# Plug-in power relay, two changeover poles

**Who needs it and why**
- Builders of control panels switch two separate load circuits from one 12 V DC signal.
- Maintenance staff must swap a worn relay by hand in seconds, without touching the wiring.

**Must fit**
- Standard octal socket: eight pins, 2.36 mm across and 10 mm long, 45° apart on a 17.45 mm circle.
- Centre post 7.75 mm across and 14 to 15 mm long, 9.2 mm over a 2.2 mm wide key between pins 1 and 8.
- Coil on pins 2 and 7. Poles (common, normally open, normally closed): 1, 3, 4 and 8, 6, 5.

**Targets**
- Body within 38 x 38 mm, and 60 mm above the socket.
- Mass up to 100 g; only the socket's grip holds it.
- Normally open contacts 10 A, normally closed 5 A, at 250 V AC resistive; 100,000 operations at full load.
- Coil up to 1.6 W at 12 V. With the coil at 20 °C it pulls in at 9.6 V or less and releases at 1.2 V or more.
- 1,500 V AC for one minute between coil and contacts.
- The face toward the technician shows whether the relay has actually switched, not just whether the coil has voltage. The contacts can be inspected without opening it.
- Withstands a 100 N pull on its body when unplugged.
- No live part within reach of a finger when plugged in.

**Environment**
- Indoor panels, up to 55 °C, mounted in any position.

**Business**
- 500,000 a year.
- Factory cost up to €2.50.
- Replaced when worn, not repaired.

# The design

## What the socket and the two circuits demand

The socket fixes the plug and the pinout. Inside a 38 mm square I need one magnet, two changeover switches that carry 10 A, and insulation between them. I choose a 34.5 mm square body. Below, "up" is away from the pins and "front" is the contact side.

The hard case for the magnet is 9.6 V with the armature fully open. The hard case for the contacts is 10 A on the closed normally open (NO) side. The normally closed (NC) side carries only 5 A, so it can live with less force.

## Four choices that set the layout

| Question | Chosen | Alternative | Why it loses |
|---|---|---|---|
| How the magnet moves the contacts | Hinged armature | Plunger moving them one to one | Needs 2 × 0.28 = 0.56 N across 1.5 mm, shim included: 185 ampere-turns, against 147 |
| Coil direction | Across the plug axis | Upright, armature on top | Iron 19.5 mm tall on seats at 7.2 mm puts the contacts above 26 mm; lying down, they sit at 14.3 mm, close to their pins |
| How a pole breaks | One moving contact with a flexible lead | Bridge with two breaks | 16 silver faces instead of 8, and half the force on each |
| Indicator | Flag driven by the armature | Lamp | A lamp across the coil shows voltage, not movement |

The cost aim decides the third row: silver is dear, and a flexible lead is cheap.

## Sharing 1.3 mm of stroke

The armature rocks 2.8° on the yoke's edge. The contacts are 26.6 mm from that edge, so they move 26.6 × sin 2.8° = 1.3 mm. Of this, 0.16 mm unbends the blade, 0.9 mm crosses the gap and 0.24 mm is overtravel, which gives force, wipe and an allowance for wear.

A blade is phosphor bronze, 4.8 x 0.3 mm, with 12.9 mm free. Its stiffness is 3 × 110,000 × 0.0108 / 12.9³ = 1.66 N/mm, so the overtravel gives 0.4 N on each NO contact.

The return spring pulls 4 N at 3.7 mm above the edge. That leaves 4 × 3.7 / 26.6 / 2 = 0.28 N on each NC contact. The NC contacts are also the armature's back stop.

## Pulling in on 9.6 V

The core is 12.9 mm from the rocking edge. The pull needed there is 4 × 3.7 / 12.9 = 1.15 N, across 0.83 mm including the residual shim. With a core head of 8.6 mm this takes 0.22 T, or 147 ampere-turns.

The coil has 2,250 turns of 0.15 mm wire and 102 Ω. At 9.6 V it gives 2,250 × 9.6 / 102 = 212 ampere-turns. The rest covers iron, joints and leakage. At 12 V it takes 12² / 102 = 1.4 W.

The gap flux is 0.22 T × 58 mm² = 13 µWb. The narrowest iron, the armature's neck of 11.5 x 1.52 mm, then carries about 0.74 T, well short of saturation. Thicker sheet would add mass for little pull, so the yoke stays at 1.9 mm and the armature at 1.52 mm.

A 0.2 mm bronze shim keeps the armature off the core, so that leftover magnetism doesn't hold it in.

## Getting 10 A from pin to contact

Pins are tubes. Wires run down them, and one dip solders all eight tips, 10 mm from the base's ring. The post is 4.5 mm longer than the pins, so the solder bath must leave room for it. The fixed contacts sit on copper brackets, joined to their pins by cranked 1 mm copper wires. A 0.75 mm² silicone lead feeds each blade.

One bracket shape serves all four places. Bending it sets the gap; bending the yoke's tab sets the spring.

## Keeping the coil away from the mains

- A shield behind the blades reaches 2.2 mm past the armature on each side.
- At least 1.2 mm of the carrier's moulding separates blades and rivets.
- A screen on the bobbin stands between the coil lugs and the NO contacts.
- Barriers on the contact block part the poles.
- Neighbouring pins are 3.4 mm apart at their collars, with a raised rib between them.

## A flag that can't lie about the armature

The flag's toes sit in the blade carrier, and its rod slides in forks in the cover. Measured along the plug's axis, the top bar is about four times as far from the rod as the toes are, so it moves about 3 mm. It then lies under a clear slit, 1.2 mm high, in the top face. Prisms around the slit hide it at rest. Running play of 0.2 mm at toes and rod keeps the flag from jamming the armature.

## Pieces and how they are made

At 500,000 a year, moulds and press tools pay for themselves. Parts are shaped for a straight pull where possible.

| Piece | Material | Process and what it asks |
|---|---|---|
| Cover | PC V0, clear | Injection moulding; draft, slides for two windows |
| Base, contact block, shield | PBT-GF30 V0 | Injection moulding; straight pull |
| Bobbin | PBT-GF30 V0 | Injection moulding; split halves and slides |
| Carrier | PBT-GF30 V0 | Moulded round both blades |
| Flag | PA6 V0, red | Injection moulding; toes that snap in |
| Pins | Brass C260, nickel | Cold formed, pierced, rim rolled over in the base |
| Links | Copper ETP | Wire forming; 1.2 mm bends |
| Brackets | Copper ETP | Stamping; one flat shape |
| Blades | Phosphor bronze | Stamping and folding |
| Yoke, armature | Steel DC01, nickel | Stamping; one thickness each |
| Core, rivets | Steel C10C, nickel | Cold heading; small heads |
| Shim | Phosphor bronze | Stamping from foil |
| Coil lugs | Brass C260, tin | Stamping; bent back after winding |
| Winding, wrap | Enamelled copper, polyester tape | Machine wound |
| Return spring | Stainless steel 304 | Coiled from 0.5 mm wire |

The six contact rivets are bought: silver-nickel faces on copper, 4 mm across. The flexible leads use bought silicone wire.

## Building it from the plug up

1. Set the pins in the base.
2. Rivet the fixed contacts in the brackets, press these into the block and weld on the links. Press the block onto the base.
3. Fit the lugs, wind and tape the coil, solder its ends to the lugs and bend the lugs back. Rivet the core through bobbin and yoke, press the yoke into the base, and lead a wire from each lug into pins 2 and 7.
4. Mould the carrier round the blades, set the moving contacts and weld on the leads. Rivet shim, armature, shield and carrier together.
5. Slide the blades between the fixed contacts, lower the armature over the yoke's horns and hook on the spring. Lay the blades' leads into pins 1 and 8.
6. Dip-solder the pins, then set gap and spring.
7. Snap on flag and cover, and test.

## Check against the brief

| Target | Verdict |
|---|---|
| Octal plug and pinout | Met: pins 2.36 x 10 mm on a 17.45 mm circle, post 7.75 x 14.5 mm, 9.2 mm over the 2.2 mm key; coil on 2 and 7, poles on 1, 3, 4 and 8, 6, 5 |
| Swap by hand | Met: it pulls straight out without tools, and the wiring stays on the socket |
| 38 x 38 x 60 mm | Met: 34.5 x 34.5 x 53.5 mm above the socket |
| 100 g | Met: 80 g |
| 10 A NO, 5 A NC, 100,000 operations | To be tested |
| Coil 1.6 W | Met: 1.4 W |
| Pull-in 9.6 V, release 1.2 V | To be tested; estimates 8.4 V and about 2 V |
| 1,500 V AC | To be tested |
| Indicator, visible contacts | Contacts met: the cover is clear. Flag still to be proven: the bar travels about 3 mm and overlaps the slit's edges by about 0.85 mm, of which play can take about 0.75 mm. Moulding and setting tolerances must be added up; if they exceed the 0.1 mm left, the slit must be narrower |
| 100 N pull | To be tested; 100 / (2 × 8.8 × 0.5) = 11 MPa if the catches bed fully, but the flared windows bear on them along an edge first, where the stress must be worked out before release |
| Finger safety | Met: only plastic is within reach when plugged in |
| 55 °C panel, any position | To be tested; estimated coil rise 55 K |
| €2.50 | Not costed; served by 8 silver faces, one bracket shape and a base mould without slides |

Weak spots that stay open:
- **Hot coil.** At 110 °C copper has about 1.35 times its resistance at 20 °C, so pull-in rises to about 11.4 V. A weak supply may fail to pull a hot relay back in. The buyer must say how low the supply can fall; if below 11.4 V, the coil needs more ampere-turns.
- **Plain steel.** DC01 is used without a magnetic anneal, which costs some margin at release. Should it let go below 1.2 V, the steel must be annealed or the shim thickened.
- **NO links.** They carry 10 / 0.785 = 13 A/mm². They are short, but their heat must be worked out, and that of the bronze blades at 10 / 1.44 = 7 A/mm²; whichever runs too hot needs a larger section.
- **Insulation.** Between coil and contacts it is basic, not a protective separation, so one breakdown can put 250 V on the 12 V circuit. The relay's data sheet must therefore demand that this whole circuit is insulated and covered against touch as mains wiring is, with any metal case on it earthed. If the buyer can't agree to that, the insulation must be reinforced.
- **Dust.** The cover has no gasket, so fine dust can enter. Whether the panels call for one is still to be asked.

design.py (build123d, millimetres) builds the pieces and their assembly, and ends with product, the parts list, where each made piece names the folder of its shop programs. Its other words: bodies: what moves as one, the first standing still; joins: how the copies of a body hold; joints: a tree, each at 0 in the pose drawn; stops: copies that meet at the end of a range; loops: pins that close a linkage; followers: pushed along until they touch; springs: their two ends; order: each copy with the way it comes from, and how far; show: about six seconds of the product at work; along: threaded on before the wire is fixed; flexes: a piece that bends as the hinge; in_place: wound, tied or threaded where it sits; yearly: how many are made in a year; spec: the ratings, loads, sizes and flows of such a product; turn: leaves its place by turning; tools: tool points with their payload; harnesses: wires and cables with their ends, holds and runs, cut to length.

FILE: design.py
"""Octal plug-in power relay: two changeover poles, 250 V AC, 10 A NO and 5 A NC, coil 12 V DC.

 In the pieces x runs from the ledge of the base to the top
of the cover, y across, and z from the axis of the plug to the front."""
from math import atan2, cos, degrees, hypot, radians, sin, tan

from build123d import *

DRAFT, ROUND_DRAFT = 0.5, 0.7
PRESS, TOOTH = 0.04, 0.2  # plain seats are this tight, and barbs on the edges of tongues bite this deep
RIB_BITE, FLARE = 0.14, 0.6  # a tongue flattens the ribs of its slot by this much; length of the slot's lead-in
UP = (Align.CENTER, Align.CENTER, Align.MIN)
DOWN = (Align.CENTER, Align.CENTER, Align.MAX)
SIDES = (1, -1)  # pins 1 to 4 lie on +y, 5 to 8 on -y

# Octal plug (relay 8 pin)
PIN_D, PIN_L, PIN_CIRCLE = 2.36, 10, 17.45
POST_D, POST_L = 7.75, 14.5
KEY_W, OVER_KEY = 2.2, 9.2  # between pins 1 and 8
PIN_BORE, TIP_HOLE, CURL_H = 1.76, 1.3, 0.4  # tubes: the wires run down them and are soldered in their tips
COLLAR_D, PIN_HOLE = 3.3, PIN_D + 0.04
RING_D, RING_H = 29, 0.8

# Cover
SIDE, HEIGHT, WALL = 34.5, 50, 1.2
INNER = SIDE / 2 - WALL
WINDOW_X, WINDOW_L, WINDOW_W = 5, 2.9, 9.2
RIB_Y, RIB_Z, BACK_RIB_Y = 9.8, 11.6, 12.6
PATCH_W, PATCH_Z, GROOVE_PITCH, GROOVE_H = 19.2, 9, 0.4, 0.18
SLIT_W, SLIT_H, SLIT_Z = 12, 1.2, 10.5
MARK_H, GATE_Y, GATE_D = 0.3, -7, 2

# Base and contact block
FLANGE, RIM_H, SEAT_X = 2.4, 2, 7.2
RIM = SIDE - 2 * WALL - 0.3
CATCH_X, CATCH_W, BARB = WINDOW_X - WINDOW_L / 2 + 0.1, 8.8, 0.65
NOTCH_Y = RIM / 2 - 0.4
PEG_D, PEG_L, CRUSH = 1.8, 3, 0.2  # hexagonal pegs, whose corners crush in round holes
PEGS = [(side * 13, z) for side in SIDES for z in (4, 10.5)]
DECK_X, DECK_T, DECK_BACK = 11.2, 1.8, 1
BARRIER_Y, BARRIER_X = 4.7, 17.4
BOSS_X = 8  # the slots of the brackets reach down to here

# Magnet
YOKE_T, YOKE_R, YOKE_Z = 1.9, 1.2, -14.5
YOKE_W, ARM_W, SHOULDER_X = 26, 20, 36.6
TONGUE_Y, TONGUE_W, TONGUE_L, YOKE_TOOTH = 8.3, 7.4, 6, 0.5
SOCKET_W = TONGUE_W + 2 * (YOKE_TOOTH - TOOTH)
HINGE_X, POLE_Z = 40.9, 5.2  # the edge of the yoke on which the armature rocks
BEND_X = HINGE_X - YOKE_T - YOKE_R
HORN_Y, HORN_W, HORN_H = 6, 2.4, 1.25
TAB_W, TAB_X, TAB_GAP = 3.6, 47.4, 2  # spring anchors
TAB_ROOT, SLOT_W, SLOT_Z = -8.6, TAB_W + 2 * TAB_GAP, 1.7  # the opening that the anchor is cut from
COIL_X = 28
CORE_D, CORE_HEAD_D, CORE_HEAD_H, CORE_TAIL_D = 7, 8.6, 1.8, 4
CORE_HOLE = CORE_TAIL_D + 0.1
BOBBIN_Z = YOKE_Z + YOKE_T
SHIM_T, SHIM_W, SHIM_X0, SHIM_X1 = 0.2, 15, 23, 34.5  # bronze foil, which leaves the residual gap
BOBBIN_L = POLE_Z - SHIM_T - CORE_HEAD_H - BOBBIN_Z
CHEEK_D, BACK_CHEEK, FRONT_CHEEK = 21, 1.1, 1.7
BARREL_D, BORE_D = 9.2, CORE_D + 0.15
FOOT_L = COIL_X - DECK_X - 0.35  # the foot, just over the block, keeps the bobbin from turning
COIL_D, WRAP_T = 20, 0.2
COIL_L = BOBBIN_L - BACK_CHEEK - FRONT_CHEEK
COIL_VOLTS, COIL_OHMS, TURNS, COIL_WIRE = 12, 102, 2250, 0.15  # 1.4 W; pulls in at 8.4 V, drops out at about 2 V
LUG_X, LUG_T, LUG_W, LUG_STEM, LUG_SEAT = 14.8, 0.61, 1.2, 3, 3
LUG_LAND, LUG_R, LUG_L = 0.3, 0.6, 6  # straight, bend and straight again
SCREEN_W, SCREEN_T, SCREEN_X = 24.4, 1, 18.5  # the wall between the lugs and the contacts
# The spring pulls 4 N, which is 0.28 N on each NC contact; it is set by bending its anchor on the yoke
SPRING_X, SPRING_D = 44.6, 4.1
SPRING_WIRE, SPRING_COILS, SPRING_FREE = 0.5, 10, 11.7

# Armature: z counts from its pole face
SWING = 2.8  # degrees
ARM_T, ARM_X = 1.52, 21.5
SHIELD_T, SHIELD_W, SHIELD_X0, SHIELD_X1 = 1, 24.4, 19.5, 46.7
CARRIER_X0, CARRIER_X1, CARRIER_W, CARRIER_T = 27.2, 35.5, 28.4, 3.7
CARRIER_Z = ARM_T + SHIELD_T
RIVET_X, RIVET_Y, RIVET_D, RIVET_HEAD_D, RIVET_HEAD_H = 32, 5, 2, 4.8, 0.7
RIVETS = [(RIVET_X, side * RIVET_Y) for side in SIDES]
RIVET_HOLE, RIVET_SEAT = RIVET_D + 0.1, RIVET_HEAD_D + 0.6
STEP_Y, STEP_W, STEP_H = RIVET_Y + RIVET_SEAT / 2 + 0.8, 4.1, 0.7
RIVET_GRIP = SHIM_T + CARRIER_Z + CARRIER_T - RIVET_HEAD_H
RIVET_BORE, RIVET_HOLLOW, ROLL_D, ROLL_H = 1.4, 0.6, 3, 0.45  # the hollow tail, rolled over
EYE_X, EYE_D = 44.6, 2.1  # the eyes pinch the flexible leads, which are 2.2 across
EYE_BOSS, EYE_H, EYE_MOUTH = 4.6, 3, 3.4  # collars behind the shield; the mouths are flared toward the blades

# Poles
POLE_Y, CONTACT_X = 9.7, 14.3
BLADE_W, BLADE_T, BLADE_Z = 4.8, 0.3, CARRIER_Z + 1.5
BLADE_TIP, BLADE_CLIP, BLADE_X1 = 2.4, 1, 39
FOLD_X, FOLD_R, FOLD_SLOT = 36.5, 0.6, 1.3
FOLD_ROOT = BLADE_X1 - FOLD_R - BLADE_T
KINK_X, KINK, KINK_R, PRELOAD = 26.2, 1, 5, 0.8  # degrees toward the NC contact; free, it stands PRELOAD further
ANCHOR_D = 1.6  # the carrier is moulded through this hole
CONTACT_D, CONTACT_H, SHANK_D, CROWN = 4, 1, 2, 0.25
SHANK_HOLE = SHANK_D + 0.1
# The stroke of 1.3 at the contacts: 0.16 unbends the blade, 0.9 crosses the gap, 0.24 presses the NO contact with 0.4 N
GAP = 0.9  # set by bending the brackets
BRACKET_T, BRACKET_W, BRACKET_X1, BRACKET_CLIP = 0.91, 5, 17, 1.2
STEM_W, STEM_X = 2.2, 4.6
LINK_D, LINK_R, LINK_X0, LINK_X1 = 1, 1.2, -FLANGE - RING_H - PIN_L, 6.8
LINK_KNEES, LINK_LEAN = (1.4, 4), (TIP_HOLE - LINK_D) / 2  # a link lies against the side of the pin's tip

# Flag: it pivots on its toes in the carrier, and its rod slides in the cover; the bar travels 3.1
ROD_X, ROD_Z, ROD_D, ROD_L = 19.2, 14.85, 1.7, 23
LEG_Y, LEG_W, LEG_T, FLAG_FRONT = 5.1, 1.5, 1.4, 15.1
FLAG_X1, BAR_T, BAR_H = 46.8, 1.5, 3
FLAG_PLAY = 0.2  # running fit of the mouldings, at the toes and at the rod
PIVOT_X, TOE_D, TOE_Y, HEEL, HEEL_DROP = 25.9, 1.4, 4.1, 3, 0.55
EAR_L, EAR_H, EAR_Y0, EAR_Y1 = 3, 3, 3.3, 4.8

# Places
FLOOR = Pos(0, 0, SIDE / 2)
REST = Pos(HINGE_X, 0, POLE_Z) * Rot(0, SWING, 0) * Pos(-HINGE_X, 0, 0)
TIP = Pos(KINK_X, 0, BLADE_T / 2) * Rot(0, KINK, 0) * Pos(CONTACT_X - KINK_X, 0, 0)
MOVING_Z = (REST * Pos(0, 0, BLADE_Z) * TIP).position.Z
REACH = BLADE_T / 2 + 2 * CONTACT_H
NC_Z = MOVING_Z + REACH  # faces of the brackets that carry the fixed contacts
NO_Z = MOVING_Z - REACH - GAP
BRACKET_ZS = (NC_Z, NO_Z - BRACKET_T)
TOE_X, _, TOE_Z = (REST * Pos(PIVOT_X, 0, CARRIER_Z + (TOE_D + FLAG_PLAY) / 2)).position
PINS = {n: (PIN_CIRCLE / 2 * sin(radians(45 * n - 22.5)), -PIN_CIRCLE / 2 * cos(radians(45 * n - 22.5)))
        for n in range(1, 9)}
LUG_Y = PINS[2][0]
LUG_ROOT = LUG_Y - LUG_T / 2 - LUG_R - LUG_LAND  # the mouths of the lugs' slots
CHEEK_Z = BOBBIN_Z + BOBBIN_L - FRONT_CHEEK
LUG_Z = CHEEK_Z + 0.9
HOOK = 0.6  # from the face of an anchor to the crown of the hook round it
SPRING_Z0 = TAB_ROOT + YOKE_R - HOOK
SPRING_Z1 = (REST * Pos(SPRING_X, 0, ARM_T + HOOK)).position.Z


def barb(x, y, out=1, lead=-1, tooth=TOOTH):
    """A sawtooth on the edge at y, with its ramp toward the tip of the tongue, which points along lead."""
    return [(x + lead * 3 * tooth, y, 0), (x, y + out * tooth, 0), (x, y, 0)]


def yoke_barbs(y, out):
    return [point for x in (SEAT_X - 3.4, SEAT_X - 1.2) for point in barb(x, y, out, tooth=YOKE_TOOTH)]


# Half outlines of the stampings: along, across, corner radius
ANCHOR = [(SPRING_X - 1, TAB_W / 2, 0.3), (SPRING_X, TAB_W / 2 - 1, 0.5), (SPRING_X + 1, TAB_W / 2, 0.3),
          (TAB_X, TAB_W / 2, 0.6)]  # the vee centres the hook
TONGUE_X, TONGUE_Y0, TONGUE_Y1 = SEAT_X - TONGUE_L, TONGUE_Y - TONGUE_W / 2, TONGUE_Y + TONGUE_W / 2
YOKE_FOOT = [(SEAT_X, TONGUE_Y0, 0), *yoke_barbs(TONGUE_Y0, -1)[::-1], (TONGUE_X, TONGUE_Y0, 1),
             (TONGUE_X, TONGUE_Y1, 1), *yoke_barbs(TONGUE_Y1, 1), (SEAT_X, TONGUE_Y1, 0),
             (SEAT_X, YOKE_W / 2, 0.4), (SHOULDER_X, YOKE_W / 2, 0.6), (SHOULDER_X, ARM_W / 2, 0.6)]
YOKE_EDGE = [(POLE_Z, ARM_W / 2, 0.6), (POLE_Z, HORN_Y + HORN_W, 0), (POLE_Z + HORN_H, HORN_Y + HORN_W, 0.5),
             (POLE_Z + HORN_H, HORN_Y, 0.5), (POLE_Z, HORN_Y, 0)]
YOKE_SLOT = [(SLOT_Z, SLOT_W / 2, 1), (TAB_ROOT - 0.8, SLOT_W / 2, 0.7), (TAB_ROOT - 0.8, TAB_W / 2, 0.7)]
NOTCH_X0, NOTCH_X1 = HINGE_X - YOKE_T - 0.25, HINGE_X + 0.15
ARMATURE = [(ARM_X, ARM_W / 2, 3), (NOTCH_X0, ARM_W / 2, 0.8), (NOTCH_X0, HORN_Y - 0.25, 0.2),
            (NOTCH_X1, HORN_Y - 0.25, 0.2), (NOTCH_X1, HORN_Y + 1.8, 0.5), (NOTCH_X1 + 1.6, HORN_Y + 1.8, 0.8),
            (NOTCH_X1 + 1.6, TAB_W / 2, 0.6), *ANCHOR]
BRACKET = [(STEM_X, STEM_W / 2, 0.6), *barb(DECK_X - 1.5, STEM_W / 2), (DECK_X, STEM_W / 2, 0),
           (DECK_X, BRACKET_W / 2, 0.3), (BRACKET_X1 - BRACKET_CLIP, BRACKET_W / 2, 0.5),
           (BRACKET_X1, BRACKET_W / 2 - BRACKET_CLIP, 0.5)]
SHIM = [(SHIM_X0, SHIM_W / 2, 2), (SHIM_X1, SHIM_W / 2, 2)]
LUG_TONGUE = [(0, LUG_W / 2, 0), (0, LUG_STEM / 2, 0), *barb(1, LUG_STEM / 2, lead=1)[::-1], (LUG_SEAT, LUG_STEM / 2, 0.4)]


def whole(half):
    return [*half, *[(x, -y, r) for x, y, r in reversed(half)]]


def outline(half):
    """A symmetric face with rounded corners."""
    with BuildSketch() as face:
        Polygon(*[(x, y) for x, y, _ in reversed(whole(half))], align=None)
        for x, y, r in whole(half):
            if r:
                fillet(face.vertices().sort_by_distance((x, y, 0))[0], r)
    return face.sketch


def crowned(d, h, crown):
    """A domed head that stands on z = 0."""
    with BuildPart() as head:
        with BuildSketch(Plane.XZ):
            with BuildLine():
                Polyline((0, h), (0, 0), (d / 2, 0), (d / 2, h - crown))
                TangentArc((0, h), (d / 2, h - crown), tangent=(1, 0))
            make_face()
        revolve(axis=Axis.Z)
    return head.part


def tongue_slots(x, places, width, thickness, depth):
    """Slots for stamped tongues, flared at x. Two ribs crush and hold each tongue on its back wall, at its place."""
    with BuildPart() as slots:
        with BuildSketch(Plane.YZ.offset(x)), Locations(*places):
            Rectangle(width, thickness + 0.1, align=(Align.CENTER, Align.MIN))
            with Locations(*[(side * (width / 2 - 0.6), thickness + 0.1) for side in SIDES]):
                RegularPolygon(RIB_BITE + 0.1, 4, mode=Mode.SUBTRACT)
        extrude(amount=-depth)
        with BuildSketch(Plane.YZ.offset(x - FLARE)), Locations(*places):
            Rectangle(width, thickness - RIB_BITE, align=(Align.CENTER, Align.MIN))
        extrude(amount=FLARE, taper=-30)
    return slots.part


def windows():
    """The two flared openings of the cover that snap over the catches."""
    with BuildPart() as openings:
        with BuildSketch(Plane.XZ.offset(INNER - 0.3)):
            with Locations((WINDOW_X, 0)):
                Rectangle(WINDOW_L, WINDOW_W)
        extrude(amount=WALL + 0.5, taper=-20)
        mirror(about=Plane.XZ)
    return openings.part


def make_cover():
    ceiling = Plane.YZ.offset(HEIGHT - WALL)
    top = Plane.YZ.offset(HEIGHT)
    jaw, fork = ROD_Z - (ROD_D + FLAG_PLAY) / 2, ROD_X + ROD_D
    with BuildPart() as ribs:
        # Front ribs, forked for the rod of the flag; over the carrier they keep a knocked armature on its horns
        with BuildSketch(ceiling):
            with Locations(*[(side * RIB_Y, RIB_Z) for side in SIDES]):
                Rectangle(1.8, INNER + 0.35 - RIB_Z, align=(Align.CENTER, Align.MIN))
        extrude(amount=ROD_X - 1.4 - (HEIGHT - WALL), taper=DRAFT)
        with BuildSketch(Plane.XZ):
            Polygon((fork, jaw), (fork, 2 * ROD_Z - jaw), (ROD_X - 0.5, 2 * ROD_Z - jaw), (ROD_X - 1.5, INNER),
                    (ROD_X - 1.5, jaw - 1), (ROD_X - 0.5, jaw), align=None)
        extrude(amount=SIDE / 2, both=True, mode=Mode.SUBTRACT)
        # Ribs in the front corners, over the contact block
        with BuildSketch(ceiling):
            with Locations(*[(side * (INNER - 0.6), INNER - 0.6) for side in SIDES]):
                Circle(1.4)
        extrude(amount=DECK_X + 0.4 - (HEIGHT - WALL), taper=ROUND_DRAFT)
        # Stepped back ribs, over the shoulders of the yoke
        for end, depth in ((SHOULDER_X + 0.4, 3.4), (HINGE_X, 4.4)):
            with BuildSketch(ceiling):
                with Locations(*[(side * BACK_RIB_Y, depth / 2 - INNER - 0.2) for side in SIDES]):
                    RectangleRounded(1.6, depth, 0.5)
            extrude(amount=end - (HEIGHT - WALL), taper=DRAFT)
    # Prisms of 90 degrees throw the light back and hide the flag, but for a clear slit
    with BuildPart() as prisms:
        with BuildSketch(Plane.XY.offset(PATCH_Z)):
            with Locations((HEIGHT, 0)), GridLocations(0, GROOVE_PITCH, 1, round(PATCH_W / GROOVE_PITCH)):
                RegularPolygon(GROOVE_H, 4)
        extrude(amount=SIDE / 2 - PATCH_Z)
        with Locations((HEIGHT, 0, SLIT_Z)):
            Box(1, SLIT_W, SLIT_H, mode=Mode.SUBTRACT)
    with BuildPart() as cover:
        with BuildSketch(Plane.YZ):
            Rectangle(SIDE, SIDE)
        extrude(amount=HEIGHT, taper=DRAFT)
        fillet(cover.edges() - cover.edges().group_by(Axis.X)[0], 0.5)
        with BuildSketch(Plane.YZ):
            RectangleRounded(2 * INNER, 2 * INNER, 0.8)
        extrude(amount=HEIGHT - WALL, taper=DRAFT, mode=Mode.SUBTRACT)
        fillet(cover.faces().filter_by(Plane.YZ).sort_by(Axis.X)[-2].edges(), 0.3)
        # The mouth is bevelled, to lead the flag in
        with BuildSketch(Plane.YZ):
            RectangleRounded(2 * INNER + 1, 2 * INNER + 1, 1.5)
        extrude(amount=1.5, taper=25, mode=Mode.SUBTRACT)
        add(ribs.part)
        add(windows(), mode=Mode.SUBTRACT)
        add(prisms.part, mode=Mode.SUBTRACT)
        # Ribs at two corners of the label field, and the gate in its dimple
        with BuildSketch(top):
            with Locations((GATE_Y, 0)):
                Circle(GATE_D)
        extrude(amount=-0.2, taper=45, mode=Mode.SUBTRACT)
        with BuildSketch(top.offset(-0.2)):
            for side in SIDES:
                with Locations((side * 13.2, -side * 5)):
                    SlotOverall(10, 0.8, rotation=90)
                with Locations((side * 8.5, -side * 13.2)):
                    SlotOverall(7.5, 0.8)
            with Locations((GATE_Y, 0)):
                Circle(GATE_D / 2)
        extrude(amount=MARK_H + 0.2)
    return cover.part


def notches():
    """The gaps in the flange through which the undersides of the catches are moulded."""
    with BuildPart() as gaps:
        with BuildSketch(Plane.YZ.offset(CATCH_X)):
            with GridLocations(2 * NOTCH_Y + 3, 0, 2, 1):
                Rectangle(3, CATCH_W)
        extrude(amount=-CATCH_X - FLANGE, taper=-2 * DRAFT)
    return gaps.part


def make_base():
    under = Plane.YZ.offset(-FLANGE)
    with BuildPart() as base:
        with BuildSketch(Plane.YZ):
            RectangleRounded(SIDE, SIDE, 0.8)
        extrude(amount=-FLANGE)
        # Seating ring, with ribs that lengthen the creepage between the pins
        with BuildSketch(under):
            Circle(RING_D / 2)
            Circle(RING_D / 2 - 1.4, mode=Mode.SUBTRACT)
            with PolarLocations(0, 4, angular_range=180):
                Rectangle(RING_D - 1, 0.9)
        extrude(amount=-RING_H)
        # Keyed post: full size at its root, with the least draft
        with BuildSketch(under):
            Circle(POST_D / 2)
            Rectangle(KEY_W, OVER_KEY - POST_D / 2, align=(Align.CENTER, Align.MAX))
        extrude(amount=-RING_H - POST_L, taper=DRAFT)
        chamfer(base.faces().sort_by(Axis.X)[0].edges(), 0.4)
        # Rim, hub and ribs inside
        with BuildSketch(Plane.YZ):
            RectangleRounded(RIM, RIM, 0.8)
            RectangleRounded(RIM - 2.8, RIM - 2.8, 0.8, mode=Mode.SUBTRACT)
        extrude(amount=RIM_H)
        with BuildSketch(Plane.YZ):
            Circle(3.5)
            with PolarLocations(0, 4, angular_range=180):
                Rectangle(24, 0.9)
        extrude(amount=1.2)
        # Latch walls, corner piers, bosses for the block and sockets for the yoke
        for size, places in (((1.8, 13), [(side * (RIM / 2 - 0.9), 0) for side in SIDES]),
                             ((2.5, 6.4), [(side * (RIM / 2 - 1.25), RIM / 2 - 3.2) for side in SIDES]),
                             ((SOCKET_W + 3, 5.2), [(side * TONGUE_Y, 2.6 - RIM / 2) for side in SIDES])):
            with BuildSketch(Plane.YZ):
                with Locations(*places):
                    RectangleRounded(*size, 0.8)
            extrude(amount=SEAT_X, taper=DRAFT)
        with BuildSketch(Plane.YZ):
            with Locations(*PEGS):
                Circle(PEG_D + 0.1)
        extrude(amount=SEAT_X, taper=DRAFT)
        with BuildSketch(Plane.YZ.offset(SEAT_X)):
            with Locations(*PEGS):
                Circle(PEG_D / 2)
        extrude(amount=0.5 - SEAT_X, mode=Mode.SUBTRACT)
        add(tongue_slots(SEAT_X, [(side * TONGUE_Y, YOKE_Z) for side in SIDES], SOCKET_W, YOKE_T, TONGUE_L + 0.5),
            mode=Mode.SUBTRACT)
        # Pads on the piers and sockets hold the cover, which guides the flag, without play
        with BuildSketch(Plane.YZ):
            with Locations(*[(side * y, z * (INNER + PRESS - 0.5)) for side in SIDES for y, z in ((14.5, 1), (TONGUE_Y, -1))]):
                Rectangle(1, 1)
        extrude(amount=SEAT_X - 0.6, taper=DRAFT)
        # Catches for the cover, ramped toward the top
        with BuildSketch():
            Polygon((CATCH_X, NOTCH_Y), (CATCH_X + 2.8, NOTCH_Y), (CATCH_X + 2.8, RIM / 2 - 0.1),
                    (CATCH_X + 0.6, RIM / 2 + BARB), (CATCH_X, RIM / 2 + BARB), align=None)
            mirror(about=Plane.XZ)
        extrude(amount=CATCH_W / 2, both=True)
        add(notches(), mode=Mode.SUBTRACT)
        # Core of the post, and holes for the pins
        with BuildSketch(Plane.YZ.offset(1.2)):
            Circle(2.4)
        extrude(amount=-FLANGE - POST_L - 0.4, taper=ROUND_DRAFT, mode=Mode.SUBTRACT)
        with BuildSketch(Plane.YZ):
            with Locations(*PINS.values()):
                Circle(PIN_HOLE / 2)
        extrude(amount=-FLANGE, mode=Mode.SUBTRACT)
    return base.part


def make_pin():
    """Along z, with the floor of the base at z = 0."""
    length = FLANGE + RING_H + PIN_L
    with BuildPart() as pin:
        Cylinder(PIN_D / 2, length, align=DOWN)
        fillet(pin.edges().sort_by(Axis.Z)[0], 0.45)
        with Locations((0, 0, -FLANGE)):
            Cylinder(COLLAR_D / 2, RING_H - 0.1, align=DOWN)
        Cylinder(COLLAR_D / 2 - 0.1, CURL_H, align=UP)
        fillet(pin.edges().sort_by(Axis.Z)[-1], 0.3)
        with Locations((0, 0, CURL_H)):
            Hole(PIN_BORE / 2, CURL_H + length - 1)
            Hole(TIP_HOLE / 2)
        # A cone leads the wire into the tip
        with Locations((0, 0, 1 - length)):
            Cone(TIP_HOLE / 2, PIN_BORE / 2, 0.5, align=DOWN, mode=Mode.SUBTRACT)
    return pin.part


def make_contact_block():
    front, under = RIM / 2 - 0.1, Plane.YZ.offset(DECK_X - DECK_T)
    depth, middle = front - DECK_BACK, (front + DECK_BACK) / 2
    slots = [(side * POLE_Y, z) for side in SIDES for z in BRACKET_ZS]
    with BuildPart() as block:
        with BuildSketch(under):
            with Locations((0, middle)):
                RectangleRounded(2 * front, depth, 0.8)
        extrude(amount=DECK_T)
        # Skirt, notched in front, with pads and pegs that stand on the base
        with BuildSketch(under):
            with Locations((0, middle)):
                RectangleRounded(28.6, depth, 0.8)
                Rectangle(26, depth - 2.6, mode=Mode.SUBTRACT)
            with Locations(*[(side * BARRIER_Y, front) for side in SIDES]):
                Rectangle(2.4, 4, mode=Mode.SUBTRACT)
            with Locations(*PEGS):
                Circle(PEG_D / 2 + 0.6)
        extrude(amount=SEAT_X - DECK_X + DECK_T)
        with BuildSketch(Plane.YZ.offset(SEAT_X)):
            with Locations(*PEGS):
                RegularPolygon((PEG_D + CRUSH) / 2, 6)
        extrude(amount=-PEG_L)
        chamfer(block.edges().group_by(Axis.X)[0], 0.25)
        # Barriers between the poles
        with BuildSketch(Plane.YZ.offset(DECK_X)):
            with Locations(*[(side * BARRIER_Y, front - 0.1) for side in SIDES]):
                Rectangle(1, 11, align=(Align.CENTER, Align.MAX))
        extrude(amount=BARRIER_X - DECK_X, taper=DRAFT)
        # Bosses lengthen the slots of the brackets
        with BuildSketch(under):
            with Locations(*[(y, z + BRACKET_T / 2) for y, z in slots]):
                RectangleRounded(STEM_W + 2.2, BRACKET_T + 2.2, 0.5)
        extrude(amount=BOSS_X - DECK_X + DECK_T)
        add(tongue_slots(DECK_X, slots, STEM_W, BRACKET_T, DECK_X - BOSS_X), mode=Mode.SUBTRACT)
    return block.part


def make_bracket():
    with BuildPart() as bracket:
        with BuildSketch():
            add(outline(BRACKET))
            with Locations((CONTACT_X, 0)):
                Circle(SHANK_HOLE / 2, mode=Mode.SUBTRACT)
        extrude(amount=BRACKET_T)
    return bracket.part


def make_fixed_contact():
    """A copper rivet with a face of silver-nickel, as set."""
    with BuildPart() as contact:
        add(crowned(CONTACT_D, CONTACT_H, CROWN))
        Cylinder(SHANK_D / 2, BRACKET_T, align=DOWN)
        with Locations(Pos(0, 0, -BRACKET_T) * Rot(180, 0, 0)):
            add(crowned(2.5, 0.8, 0.35))
    return contact.part


def make_moving_contact():
    """A copper rivet with silver-nickel at both ends; setting it forms the second head."""
    with BuildPart() as contact:
        Cylinder(SHANK_D / 2, BLADE_T)
        with Locations((0, 0, BLADE_T / 2)):
            add(crowned(CONTACT_D, CONTACT_H, CROWN))
        mirror(about=Plane.XY)
    return contact.part


def link_span(pin, bracket_z):
    """From the axis of a pin to the side of a bracket's stem: across, and toward the front."""
    return POLE_Y - PINS[pin][0], bracket_z - LINK_D / 2 - PINS[pin][1]


NC_SPAN, NO_SPAN = link_span(4, BRACKET_ZS[0]), link_span(3, BRACKET_ZS[1])
NC_CRANK, NO_CRANK = hypot(*NC_SPAN) - LINK_LEAN, hypot(*NO_SPAN) - LINK_LEAN


def link(crank):
    """Bare wire, cranked from the tip of a pin to a bracket."""
    with BuildPart() as wire:
        with BuildLine():
            FilletPolyline((LINK_X0, 0), (LINK_KNEES[0], 0), (LINK_KNEES[1], crank), (LINK_X1, crank), radius=LINK_R)
        with BuildSketch(Plane.YZ.offset(LINK_X0)):
            Circle(LINK_D / 2)
        sweep()
    return wire.part


def make_nc_link():
    return link(NC_CRANK)


def make_no_link():
    return link(NO_CRANK)


def make_yoke():
    with BuildPart() as yoke:
        # Back leg, with tongues for the base
        with BuildSketch(Plane.XY.offset(YOKE_Z)):
            add(outline([*YOKE_FOOT, (BEND_X, ARM_W / 2, 0)]))
            with Locations((COIL_X, 0)):
                Circle(CORE_HOLE / 2, mode=Mode.SUBTRACT)
        extrude(amount=YOKE_T)
        revolve(yoke.faces().sort_by(Axis.X)[-1], Axis((BEND_X, 0, BOBBIN_Z + YOKE_R), (0, -1, 0)), 90)
        # Arm over the coil, with horns for the armature
        with BuildSketch(Plane((HINGE_X, 0, 0), x_dir=(0, 0, 1), z_dir=(-1, 0, 0))):
            add(outline([(BOBBIN_Z + YOKE_R, ARM_W / 2, 0), *YOKE_EDGE]))
            add(outline([*YOKE_SLOT, (TAB_ROOT, TAB_W / 2, 0)]), mode=Mode.SUBTRACT)
        extrude(amount=YOKE_T)
        # Anchor of the spring, bent up out of the arm
        root = yoke.faces().sort_by_distance((HINGE_X - YOKE_T / 2, 0, TAB_ROOT + 0.1))[0]
        revolve(root, Axis((HINGE_X + YOKE_R, 0, TAB_ROOT), (0, 1, 0)), 90)
        with BuildSketch(Plane.XY.offset(TAB_ROOT + YOKE_R)):
            add(outline([(HINGE_X + YOKE_R, TAB_W / 2, 0), *ANCHOR]))
        extrude(amount=YOKE_T)
    return yoke.part


def make_core():
    with BuildPart() as core:
        with Locations((0, 0, BOBBIN_L)):
            Cylinder(CORE_HEAD_D / 2, CORE_HEAD_H, align=UP)
        fillet(core.edges().sort_by(Axis.Z)[-1], 0.3)
        Cylinder(CORE_D / 2, BOBBIN_L, align=UP)
        Cylinder(CORE_TAIL_D / 2, YOKE_T, align=DOWN)
        with Locations(Pos(0, 0, -YOKE_T) * Rot(180, 0, 0)):
            add(crowned(5.4, 0.8, 0.3))
    return core.part


def make_residual_shim():
    with BuildPart() as shim:
        with BuildSketch():
            add(outline(SHIM))
            with Locations(*RIVETS):
                Circle(RIVET_HOLE / 2, mode=Mode.SUBTRACT)
        extrude(amount=SHIM_T)
    return shim.part


def make_bobbin():
    screen = LUG_Z + LUG_T - BOBBIN_Z
    with BuildPart() as bobbin:
        # The back cheek is chamfered, to clear the bend of the yoke
        Cylinder(CHEEK_D / 2, BACK_CHEEK, align=UP)
        chamfer(bobbin.edges().sort_by(Axis.Z)[0], 0.9, 0.35, reference=bobbin.faces().sort_by(Axis.Z)[0])
        # The front cheek runs down to the block, and its screen shields the lugs from the contacts
        with BuildSketch(Plane.XY.offset(BOBBIN_L)):
            Circle(CHEEK_D / 2)
            Rectangle(FOOT_L, CHEEK_D, align=(Align.MAX, Align.CENTER))
        extrude(amount=-FRONT_CHEEK)
        with Locations((-FOOT_L, 0, screen)):
            Box(SCREEN_X - COIL_X + FOOT_L, SCREEN_W, SCREEN_T, align=(Align.MIN, Align.CENTER, Align.MIN))
        # Behind the screen, rebates and blind slots take the lugs from the sides
        for side in SIDES:
            with BuildSketch(Plane.XZ.offset(-side * LUG_ROOT)):
                with Locations((SCREEN_X - COIL_X - 1, screen)):
                    Rectangle(FOOT_L, 2 * FRONT_CHEEK, align=(Align.MAX, Align.MAX))
            extrude(amount=-side * CHEEK_D, taper=-DRAFT, mode=Mode.SUBTRACT)
            with BuildSketch(Plane.XZ.offset(-side * LUG_ROOT)):
                with Locations((LUG_X - COIL_X, screen - LUG_T / 2)):
                    Rectangle(LUG_STEM, LUG_T - PRESS)
            extrude(amount=side * LUG_SEAT, mode=Mode.SUBTRACT)
        # Draft on the inner faces, from the parting at y = 0
        with BuildSketch(Plane.XZ):
            with Locations((0, BACK_CHEEK)):
                Rectangle(3 * FOOT_L, COIL_L, align=(Align.CENTER, Align.MIN))
        extrude(amount=CHEEK_D, both=True, taper=-DRAFT, mode=Mode.SUBTRACT)
        Cylinder(BARREL_D / 2, BOBBIN_L, align=UP)
        with BuildSketch():
            Circle(BORE_D / 2)
        extrude(amount=BOBBIN_L, taper=-ROUND_DRAFT, mode=Mode.SUBTRACT)
    return bobbin.part


def tube(outer, inner, length):
    with BuildPart() as ring:
        with BuildSketch():
            Circle(outer / 2)
            Circle(inner / 2, mode=Mode.SUBTRACT)
        extrude(amount=length)
    return ring.part


def make_winding():
    return tube(COIL_D, BARREL_D, COIL_L)


def make_coil_wrap():
    return tube(COIL_D + 2 * WRAP_T, COIL_D, COIL_L - 1)


def make_coil_lug():
    """Straight and clear of the winding space while the coil is wound; then bent back, which slackens the wire."""
    with BuildPart() as lug:
        with BuildSketch():
            add(outline([(-LUG_LAND, LUG_W / 2, 0), *LUG_TONGUE]))
        extrude(amount=LUG_T)
        revolve(lug.faces().sort_by(Axis.X)[0], Axis((-LUG_LAND, 0, -LUG_R), (0, -1, 0)), 90)
        with BuildSketch(Plane((-LUG_LAND - LUG_R, 0, -LUG_R), x_dir=(0, 0, 1), z_dir=(-1, 0, 0))):
            add(outline([(-LUG_L, LUG_W / 2, 0.4), (0, LUG_W / 2, 0)]))
        extrude(amount=LUG_T)
    return lug.part


def make_return_spring():
    # The room that it takes, from the crown of one hook to the other
    return tube(SPRING_D, SPRING_D - 2 * SPRING_WIRE, SPRING_Z1 - SPRING_Z0)


def make_armature():
    with BuildPart() as armature:
        with BuildSketch():
            add(outline(ARMATURE))
            with Locations(*RIVETS):
                Circle(RIVET_HOLE / 2, mode=Mode.SUBTRACT)
        extrude(amount=ARM_T)
    return armature.part


def make_shield():
    with BuildPart() as shield:
        with BuildSketch():
            add(outline([(SHIELD_X0, SHIELD_W / 2, 1), (SHIELD_X1, SHIELD_W / 2, 1), (SHIELD_X1, 4.4, 0.5),
                         (SPRING_X - SPRING_D / 2 - 0.2, 4.4, 0.8)]))
            with Locations(*RIVETS):
                Circle(RIVET_HOLE / 2, mode=Mode.SUBTRACT)
        extrude(amount=SHIELD_T)
        for side in SIDES:
            with Locations((EYE_X - 0.3, side * POLE_Y)):
                Cylinder(EYE_BOSS / 2, EYE_H, align=DOWN)
            for z, d in ((SHIELD_T, EYE_MOUTH), (-1, EYE_D), (-EYE_H, EYE_D)):
                with BuildSketch(Plane.XY.offset(z)), Locations((EYE_X + (EYE_D - d) / 2, side * POLE_Y)):
                    Circle(d / 2)
            loft(ruled=True, mode=Mode.SUBTRACT)
        # Two slanted studs between the legs of the flag, and the pad of an ejector
        with BuildSketch(Plane.XY.offset(SHIELD_T)):
            with Locations(Pos(HINGE_X - 0.6, 2.2) * Rot(0, 0, 25)), GridLocations(0, 2.8, 1, 2):
                Rectangle(2.4, 1)
        extrude(amount=2.5)
        with Locations((HINGE_X - 1.2, -3.3, SHIELD_T)):
            Hole(1.75, 0.1)
    return shield.part


def make_blade():
    """The underside of the part in the carrier is z = 0. The strands of the lead are welded in the fold of its tail."""
    tip, radius = TIP * Pos(-BLADE_TIP, 0, 0), FOLD_R + BLADE_T / 2
    low, high = (FOLD_ROOT, BLADE_T / 2), (FOLD_ROOT, BLADE_T / 2 + 2 * radius)
    with BuildPart() as blade:
        with BuildSketch(Plane.XZ):
            with BuildLine():
                FilletPolyline((tip.position.X, tip.position.Z), (KINK_X, BLADE_T / 2), low, radius=KINK_R + BLADE_T / 2)
                TangentArc(low, high, tangent=(1, 0))
                Line(high, (FOLD_X, high[1]))
            trace(line_width=BLADE_T)
        extrude(amount=BLADE_W / 2, both=True)
        with Locations((FOLD_ROOT, 0)):
            Box(2, FOLD_SLOT, 4, align=(Align.MIN, Align.CENTER, Align.CENTER), mode=Mode.SUBTRACT)
        with Locations(*[tip * Pos(0, side * BLADE_W / 2) * Rot(0, 0, 45) for side in SIDES]):
            Box(BLADE_CLIP * 2 ** 0.5, BLADE_CLIP * 2 ** 0.5, 1, mode=Mode.SUBTRACT)
        with Locations(TIP):
            Cylinder(SHANK_HOLE / 2, 1, mode=Mode.SUBTRACT)
        with Locations((RIVET_X, 0)):
            Cylinder(ANCHOR_D / 2, 1, mode=Mode.SUBTRACT)
    return blade.part


BLADES = [Pos(0, side * POLE_Y, BLADE_Z - CARRIER_Z) for side in SIDES]  # in the carrier


def make_carrier():
    length, middle = CARRIER_X1 - CARRIER_X0, (CARRIER_X0 + CARRIER_X1) / 2
    # The toes of the flag ride down the ramps of two ears and snap into notches, which the shield closes
    with BuildPart() as ears:
        with BuildSketch(Plane.YZ.offset(CARRIER_X0)):
            Polygon((EAR_Y0, 0), (EAR_Y1, 0), (EAR_Y1, EAR_H - 1.1), (TOE_Y, EAR_H), (EAR_Y0, EAR_H), align=None)
        extrude(amount=-EAR_L)
        with Locations((PIVOT_X, 0)):
            Box(TOE_D + FLAG_PLAY, CARRIER_W, TOE_D + FLAG_PLAY, align=UP, mode=Mode.SUBTRACT)
        mirror(about=Plane.XZ)
    with BuildPart() as carrier:
        with Locations((middle, 0)):
            Box(length, CARRIER_W, CARRIER_T, align=UP)
        # Shallow steps under the ribs of the cover, and the pad of the ejector
        with Locations(*[(middle, side * (STEP_Y + STEP_W / 2), CARRIER_T) for side in SIDES]):
            Box(length, STEP_W, STEP_H, align=DOWN, mode=Mode.SUBTRACT)
        with Locations((CARRIER_X0 + 1.9, 0, CARRIER_T)):
            Hole(0.85, 0.15)
        add(ears.part)
        with Locations(*[(x, y, CARRIER_T) for x, y in RIVETS]):
            CounterBoreHole(RIVET_HOLE / 2, RIVET_SEAT / 2, RIVET_HEAD_H)
        # Cored from behind
        with Locations((middle, 0)):
            Box(length - 3, 5, CARRIER_T - 1.6, align=UP, mode=Mode.SUBTRACT)
        with Locations(*BLADES):
            add(make_blade(), mode=Mode.SUBTRACT)
    return carrier.part


def make_rivet():
    """Semi-tubular: the tail rolls over without swelling the shank in the plastic."""
    with BuildPart() as rivet:
        with Locations((0, 0, -RIVET_GRIP)):
            Cylinder(ROLL_D / 2, ROLL_H, align=DOWN)
        fillet(rivet.edges().sort_by(Axis.Z)[0], 0.35)
        Cylinder(RIVET_D / 2, RIVET_GRIP, align=DOWN)
        add(crowned(RIVET_HEAD_D, RIVET_HEAD_H, 0.2))
        with Locations((0, 0, RIVET_HOLLOW - RIVET_GRIP)):
            Cylinder(RIVET_BORE / 2, RIVET_HOLLOW + ROLL_H, align=DOWN, mode=Mode.SUBTRACT)
    return rivet.part


# The inner face of a leg leans, so that it is drafted toward the front and the outer face toward the back
LEG_PLANE = Plane((0, LEG_Y, FLAG_FRONT), x_dir=(1, 0, 0), z_dir=(0, -1, tan(radians(2 * DRAFT))))


def make_flag():
    toe = TOE_Z - FLAG_FRONT
    with BuildPart() as flag:
        # With the cover off, the heel of a leg meets the shield one way and its step meets the carrier the other
        with BuildSketch(LEG_PLANE):
            Polygon((ROD_X, 0), (ROD_X, -LEG_T), (TOE_X - HEEL, toe - HEEL_DROP), (TOE_X + 0.7, toe - HEEL_DROP),
                    (TOE_X + 0.9, -LEG_T), (FLAG_X1 - 3, -LEG_T), (FLAG_X1 - 3, 0), align=None)
        extrude(amount=-LEG_W)
        with BuildSketch(Plane.XZ.offset(-LEG_Y - 0.5)):
            with Locations((TOE_X, TOE_Z)):
                Circle(TOE_D / 2)
        extrude(amount=LEG_Y + 0.5 - TOE_Y)
        mirror(about=Plane.XZ)
        # Bow and top bar
        with BuildSketch(Plane.XY.offset(FLAG_FRONT)):
            add(outline([(FLAG_X1 - 4.5, LEG_Y, 0), (FLAG_X1 - 4.5, LEG_Y + LEG_W, 0), (FLAG_X1, LEG_Y + LEG_W, 0.8)]))
            add(outline([(FLAG_X1 - 5, LEG_Y, 0), (FLAG_X1 - BAR_T - 0.3, LEG_Y, 2.5)]), mode=Mode.SUBTRACT)
        extrude(amount=-LEG_T)
        with BuildSketch(Plane.XY.offset(FLAG_FRONT)):
            add(outline([(FLAG_X1 - BAR_T, LEG_Y + LEG_W, 0), (FLAG_X1, LEG_Y + LEG_W, 0.8)]))
        extrude(amount=-BAR_H)
        with Locations((ROD_X, 0, ROD_Z)):
            Cylinder(ROD_D / 2, ROD_L, rotation=(90, 0, 0))
    return flag.part


def link_place(pin, span):
    side = 1 if PINS[pin][0] > 0 else -1
    return FLOOR * Pos(0, *PINS[pin]) * Rot(degrees(atan2(span[1], side * span[0])), 0, 0) * Pos(0, LINK_LEAN)

if __name__ == "__main__":
    pin, bracket, fixed, moving = make_pin(), make_bracket(), make_fixed_contact(), make_moving_contact()
    blade, rivet, lug, nc_link, no_link = make_blade(), make_rivet(), make_coil_lug(), make_nc_link(), make_no_link()
    coil, arm = FLOOR * Pos(COIL_X, 0, BOBBIN_Z), FLOOR * REST
    assembly = Compound(children=[
        FLOOR * make_base(),  # Base-1
        *[FLOOR * Pos(0, y, z) * Rot(0, 90, 0) * pin for y, z in PINS.values()],  # Pin
        *[link_place(n, NC_SPAN) * nc_link for n in (4, 5)],  # NC link
        *[link_place(n, NO_SPAN) * no_link for n in (3, 6)],  # NO link
        FLOOR * make_contact_block(),  # Contact block-1
        *[FLOOR * Pos(0, side * POLE_Y, z) * bracket for z in BRACKET_ZS for side in SIDES],  # Bracket
        *[FLOOR * Pos(CONTACT_X, side * POLE_Y, z) * Rot(flip, 0, 0) * fixed
          for z, flip in ((NC_Z, 180), (NO_Z, 0)) for side in SIDES],  # Fixed contact
        FLOOR * make_yoke(),  # Yoke-1
        coil * make_core(),  # Core-1
        coil * make_bobbin(),  # Bobbin-1
        coil * Pos(0, 0, BACK_CHEEK) * make_winding(),  # Winding-1
        coil * Pos(0, 0, BACK_CHEEK) * make_coil_wrap(),  # Coil wrap-1
        *[FLOOR * Pos(LUG_X, side * LUG_ROOT, LUG_Z) * Rot(0, 0, -90 * side) * lug for side in SIDES],  # Coil lug
        arm * make_armature(),  # Armature-1
        arm * Pos(0, 0, -SHIM_T) * make_residual_shim(),  # Residual shim-1
        arm * Pos(0, 0, ARM_T) * make_shield(),  # Shield-1
        arm * Pos(0, 0, CARRIER_Z) * make_carrier(),  # Carrier-1
        *[arm * Pos(0, 0, CARRIER_Z) * place * blade for place in BLADES],  # Blade
        *[arm * Pos(0, 0, CARRIER_Z) * place * TIP * moving for place in BLADES],  # Moving contact
        *[arm * Pos(x, y, RIVET_GRIP - SHIM_T) * rivet for x, y in RIVETS],  # Rivet
        FLOOR * Pos(SPRING_X, 0, SPRING_Z0) * Rot(0, 0, 90) * make_return_spring(),  # Return spring-1
        FLOOR * make_flag(),  # Flag-1
        FLOOR * make_cover(),  # Cover-1
    ])


def at(x, y, z, place=Pos()):
    """A point of the pieces' frame, in the product."""
    return [round(v, 3) for v in (FLOOR * place * Pos(x, y, z)).position]


def copies(name, count):
    return [f"{name}-{n}" for n in range(1, count + 1)]


def piece(name, material, finish, **more):
    return {name: {"folder": name.lower().replace(" ", "_"), "material": material, "finish": finish, **more}}


def contact(name, bought, grams):
    return {name: {"bought": bought, "material": "silver-nickel 90/10, bonded to copper", "finish": "silver",
                   "grams": grams, "set": True}}


def solder(copy, point, out):
    return {"on": copy, "by": "solder", "at": point, "out": out}


def in_pin(pin):
    return solder(f"Pin-{pin}", at(CURL_H, *PINS[pin]), [1, 0, 0])


def lead(n, side, pin):
    """Fine-stranded silicone wire for 15 A: welded in the fold of a blade, gripped in an eye, and led to a common pin."""
    return {"name": f"Common lead {n}", "after": "Moving contact-2",
            "ends": {"blade": {"on": f"Blade-{n}", "by": "weld", "out": [1, 0, 0],
                               "at": at(FOLD_ROOT, side * POLE_Y, BLADE_Z + BLADE_T + FOLD_R, REST)},
                     "pin": {**in_pin(pin), "after": "Return spring-1"}},
            "holds": {"eye": {"by": "Shield-1", "at": at(EYE_X, side * POLE_Y, ARM_T - EYE_H + 0.8, REST), "along": BACK,
                              "after": "Rivet-2"}},
            "runs": [["blade", 8, "eye", 54,
                      at(41, side * 12.5, -5), at(COIL_X, side * 13, -9), at(12, side * 7, -8.5), "pin"]],
            "wires": [[f"COM{n}", "blade.1", "pin.1", "0.75 mm2 silicone black", 10]]}


def coil_wires(n, side, pin):
    """An end of the winding to its lug, and the lug to a coil pin."""
    exit_z, amps = CHEEK_Z - 0.5, round(COIL_VOLTS / COIL_OHMS, 2)
    exit_x, exit_y = COIL_X - COIL_D / 2 * cos(radians(50)), side * COIL_D / 2 * sin(radians(50))
    return [{"name": f"Coil end {n}", "after": "Coil wrap-1",
             "ends": {"coil": {"on": "Winding-1", "by": "lead", "at": at(exit_x, exit_y, exit_z), "out": [-1, 0, 0]},
                      "lug": solder(f"Coil lug-{n}", at(LUG_X + LUG_W / 2, side * LUG_Y, PINS[pin][1]), [1, 0, 0])},
             "runs": [["coil", 8, "lug"]],
             "wires": [[f"A{n}", "coil.1", "lug.1", "AWG32 PTFE orange", amps]]},
            {"name": f"Coil link {n}", "after": "@magnet",
             "ends": {"lug": solder(f"Coil lug-{n}", at(LUG_X - LUG_W / 2, *PINS[pin]), [-1, 0, 0]), "pin": in_pin(pin)},
             "runs": [["lug", 11, "pin"]],
             "wires": [[f"A{n}", "lug.1", "pin.1", "AWG26 PTFE white", amps]]}]


def put(names, way=None, travel=None):
    return {"put": names, **({"from": way, "travel": travel} if way else {})}


TOP, PLUG, FRONT, BACK = [1, 0, 0], [-1, 0, 0], [0, 0, 1], [0, 0, -1]
LINKS = copies("NC link", 2) + copies("NO link", 2)
PBT, BLACK = "PBT-GF30 V0", "#1c1c1e plastic"
product = {
    "name": "Octal plug-in power relay, DPDT, 10 A, 12 V DC",
    "yearly": 500000,
    "pieces": {
        **piece("Cover", "PC V0", "clear"),
        **piece("Base", PBT, BLACK),
        **piece("Pin", "brass C260", "nickel", set=True),
        **piece("NC link", "copper ETP", "copper"),
        **piece("NO link", "copper ETP", "copper"),
        **piece("Contact block", PBT, BLACK),
        **piece("Bracket", "copper ETP", "copper"),
        **contact("Fixed contact", "silver contact rivet 4 x 1, shank 2 x 2, 10 A", 0.16),
        **piece("Yoke", "steel DC01", "nickel"),
        **piece("Core", "cold-heading steel C10C", "nickel", set=True),
        **piece("Residual shim", "phosphor bronze", "bronze"),
        **piece("Bobbin", PBT, BLACK),
        **piece("Winding", "copper winding", "copper"),
        **piece("Coil wrap", "insulation winding", "#f0eaee plastic"),
        **piece("Coil lug", "brass C260", "tin", set=True),
        **piece("Armature", "steel DC01", "nickel"),
        **piece("Shield", PBT, BLACK),
        **piece("Carrier", PBT, BLACK),
        **piece("Blade", "phosphor bronze", "bronze", flexible=True),
        **contact("Moving contact", "trimetal contact rivet, two faces 4 x 1, shank 2, 10 A", 0.22),
        **piece("Rivet", "cold-heading steel C10C", "nickel", set=True),
        **piece("Return spring", "stainless steel 304", "stainless steel"),
        **piece("Flag", "PA6 V0", "#d8231c plastic"),
    },
    "bodies": {"frame": ["Base-1"],
               "armature": ["Armature-1", "Residual shim-1", "Shield-1", "Carrier-1", *copies("Rivet", 2)],
               **{f"pole {n}": [f"Blade-{n}", f"Moving contact-{n}"] for n in (1, 2)},
               "flag": ["Flag-1"]},
    "joins": [
        *[[name, "Base-1", "stake"] for name in copies("Pin", 8)],
        # The links are spot-welded, in a few milliseconds, on the stems below the block, and dip-soldered in the tips of the pins
        *[[name, bracket, "weld"] for name, bracket in zip(LINKS, copies("Bracket", 4))],
        *[[name, f"Pin-{pin}", "solder"] for name, pin in zip(LINKS, (4, 5, 3, 6))],
        *[[f"Fixed contact-{n}", f"Bracket-{n}", "stake"] for n in range(1, 5)],
        # Brackets, yoke and lugs are barbed; the ribs of their slots and the pegs of the block crush
        *[[name, "Contact block-1", "press"] for name in copies("Bracket", 4)],
        ["Contact block-1", "Base-1", "press"], ["Yoke-1", "Base-1", "press"], ["Core-1", "Yoke-1", "stake"],
        ["Winding-1", "Bobbin-1", "linked"], ["Coil wrap-1", "Winding-1", "glue"],
        *[[name, "Bobbin-1", "press"] for name in copies("Coil lug", 2)],
        *[["Carrier-1", name, "overmould"] for name in copies("Blade", 2)],
        *[[f"Moving contact-{n}", f"Blade-{n}", "stake"] for n in (1, 2)],
        *[[name, "Armature-1", "stake"] for name in copies("Rivet", 2)],
        ["Flag-1", "Carrier-1", "snap"], ["Cover-1", "Base-1", "snap"],
    ],
    "joints": [
        # A knife edge: the spring holds the armature on the yoke, and the coil pulls it in
        {"name": "pull in", "type": "hinge", "on": "frame", "moves": "armature", "at": at(HINGE_X, 0, POLE_Z),
         "axis": [0, -1, 0], "range": [0, SWING]},
        {"name": "flag", "type": "hinge", "on": "armature", "moves": "flag", "at": at(TOE_X, 0, TOE_Z),
         "axis": [0, 1, 0], "range": [0, 9.5]},
        # Only the free length of a blade bends, and between the contacts it springs PRELOAD forward
        *[{"name": f"blade {n}", "type": "hinge", "on": "armature", "moves": f"pole {n}", "flexes": f"Blade-{n}",
           "at": at(CARRIER_X0, side * POLE_Y, BLADE_Z + BLADE_T / 2, REST), "axis": [0, 1, 0], "range": [0, 2]}
          for n, side in enumerate(SIDES, 1)],
    ],
    "loops": [{"between": ["frame", "flag"], "type": "slot", "at": at(ROD_X, 0, ROD_Z), "axis": [0, 1, 0], "along": TOP}],
    "stops": [*[{"joint": "pull in", "at": 0, "between": [f"Moving contact-{n}", f"Fixed contact-{n}"]} for n in (1, 2)],
              {"joint": "pull in", "at": SWING, "between": ["Residual shim-1", "Core-1"]}],
    "followers": [{"joint": f"blade {n}", "between": [f"Moving contact-{n}", f"Fixed contact-{n + 2}"], "toward": -1}
                  for n in (1, 2)],
    "springs": [{"copy": "Return spring-1", "from": ["frame", at(SPRING_X, 0, SPRING_Z0)],
                 "to": ["armature", at(SPRING_X, 0, SPRING_Z1)]}],
    "harnesses": [lead(1, 1, 1), lead(2, -1, 8), *coil_wires(1, 1, 2), *coil_wires(2, -1, 7)],
    "order": [
        put(["Base-1"]),
        put(copies("Pin", 8), PLUG, 20),
        *[{"group": f"bracket {n}", "steps": [put([f"Bracket-{n}"]), put([f"Fixed contact-{n}"], way, 5)]}
          for n, way in enumerate((BACK, BACK, FRONT, FRONT), 1)],
        {"group": "block", "steps": [put(["Contact block-1"]), *[put([f"@bracket {n}"], TOP, 15) for n in range(1, 5)],
                                     put(LINKS, PLUG, 8)]},
        put(["@block"], TOP, 22),
        # The lugs go in straight, and are bent back once the coil is wound and taped
        {"group": "coil", "steps": [put(["Bobbin-1"]),
                                    *[put([f"Coil lug-{n}"], [0, side, 0], 10) for n, side in enumerate(SIDES, 1)],
                                    {"put": ["Winding-1"], "in_place": "wound"},
                                    {"put": ["Coil wrap-1"], "in_place": "wound"}]},
        {"group": "magnet", "steps": [put(["Yoke-1"]), put(["@coil"], FRONT, 25), put(["Core-1"], FRONT, 25)]},
        put(["@magnet"], TOP, 20),
        # The carrier does not slide on: it is moulded round the blades
        {"group": "blades", "steps": [put(copies("Blade", 2)), put(["Carrier-1"], FRONT, 6),
                                      put(copies("Moving contact", 2), FRONT, 5)]},
        {"group": "armature", "steps": [put(["Armature-1"]), put(["Residual shim-1"], BACK, 5), put(["Shield-1"], FRONT, 5),
                                        put(["@blades"], FRONT, 8),
                                        put(copies("Rivet", 2), [sin(radians(SWING)), 0, cos(radians(SWING))], 12)]},
        # The blades slide between the fixed contacts with the tail held up, which is then lowered over the horns
        {"put": ["@armature"], "path": [[5.5, 0, 0], [0, 0, 15]],
         "turn": {"at": at(CONTACT_X, 0, MOVING_Z), "axis": [0, -1, 0], "angle": 3.5}},
        # The spring is stretched and its open hooks are slipped round the necks from the side
        put(["Return spring-1"], TOP, 8),
        # Once all wires are in, the tips of the eight pins are dipped together; then gap and spring are set
        put(["Flag-1"], FRONT, 10),
        put(["Cover-1"], TOP, 52),
    ],
    "show": [step for _ in range(3) for step in (
        {"move": {"pull in": SWING}, "seconds": 0.3}, {"move": {"pull in": SWING}, "seconds": 0.7},
        {"move": {"pull in": 0}, "seconds": 0.3}, {"move": {"pull in": 0}, "seconds": 0.7})],
    "spec": {"mates": [["Base-1", "relay 8 pin"]],
             "swap": {"pull": TOP, "grip": "Cover-1", "live": False, "tools": False},
             # The NO contacts' ratings (NC: 5 A); the coil takes 12 V DC, and a 10 A fuse ahead of the socket clears a fault
             "volts": 250, "amps": 10, "hz": 50, "ka": 1, "bil_kv": 2.5, "watts_lost": 3.4, "cooling": "AN",
             "ip": 40, "grams": 80, "size": [None, SIDE, SIDE]},
}
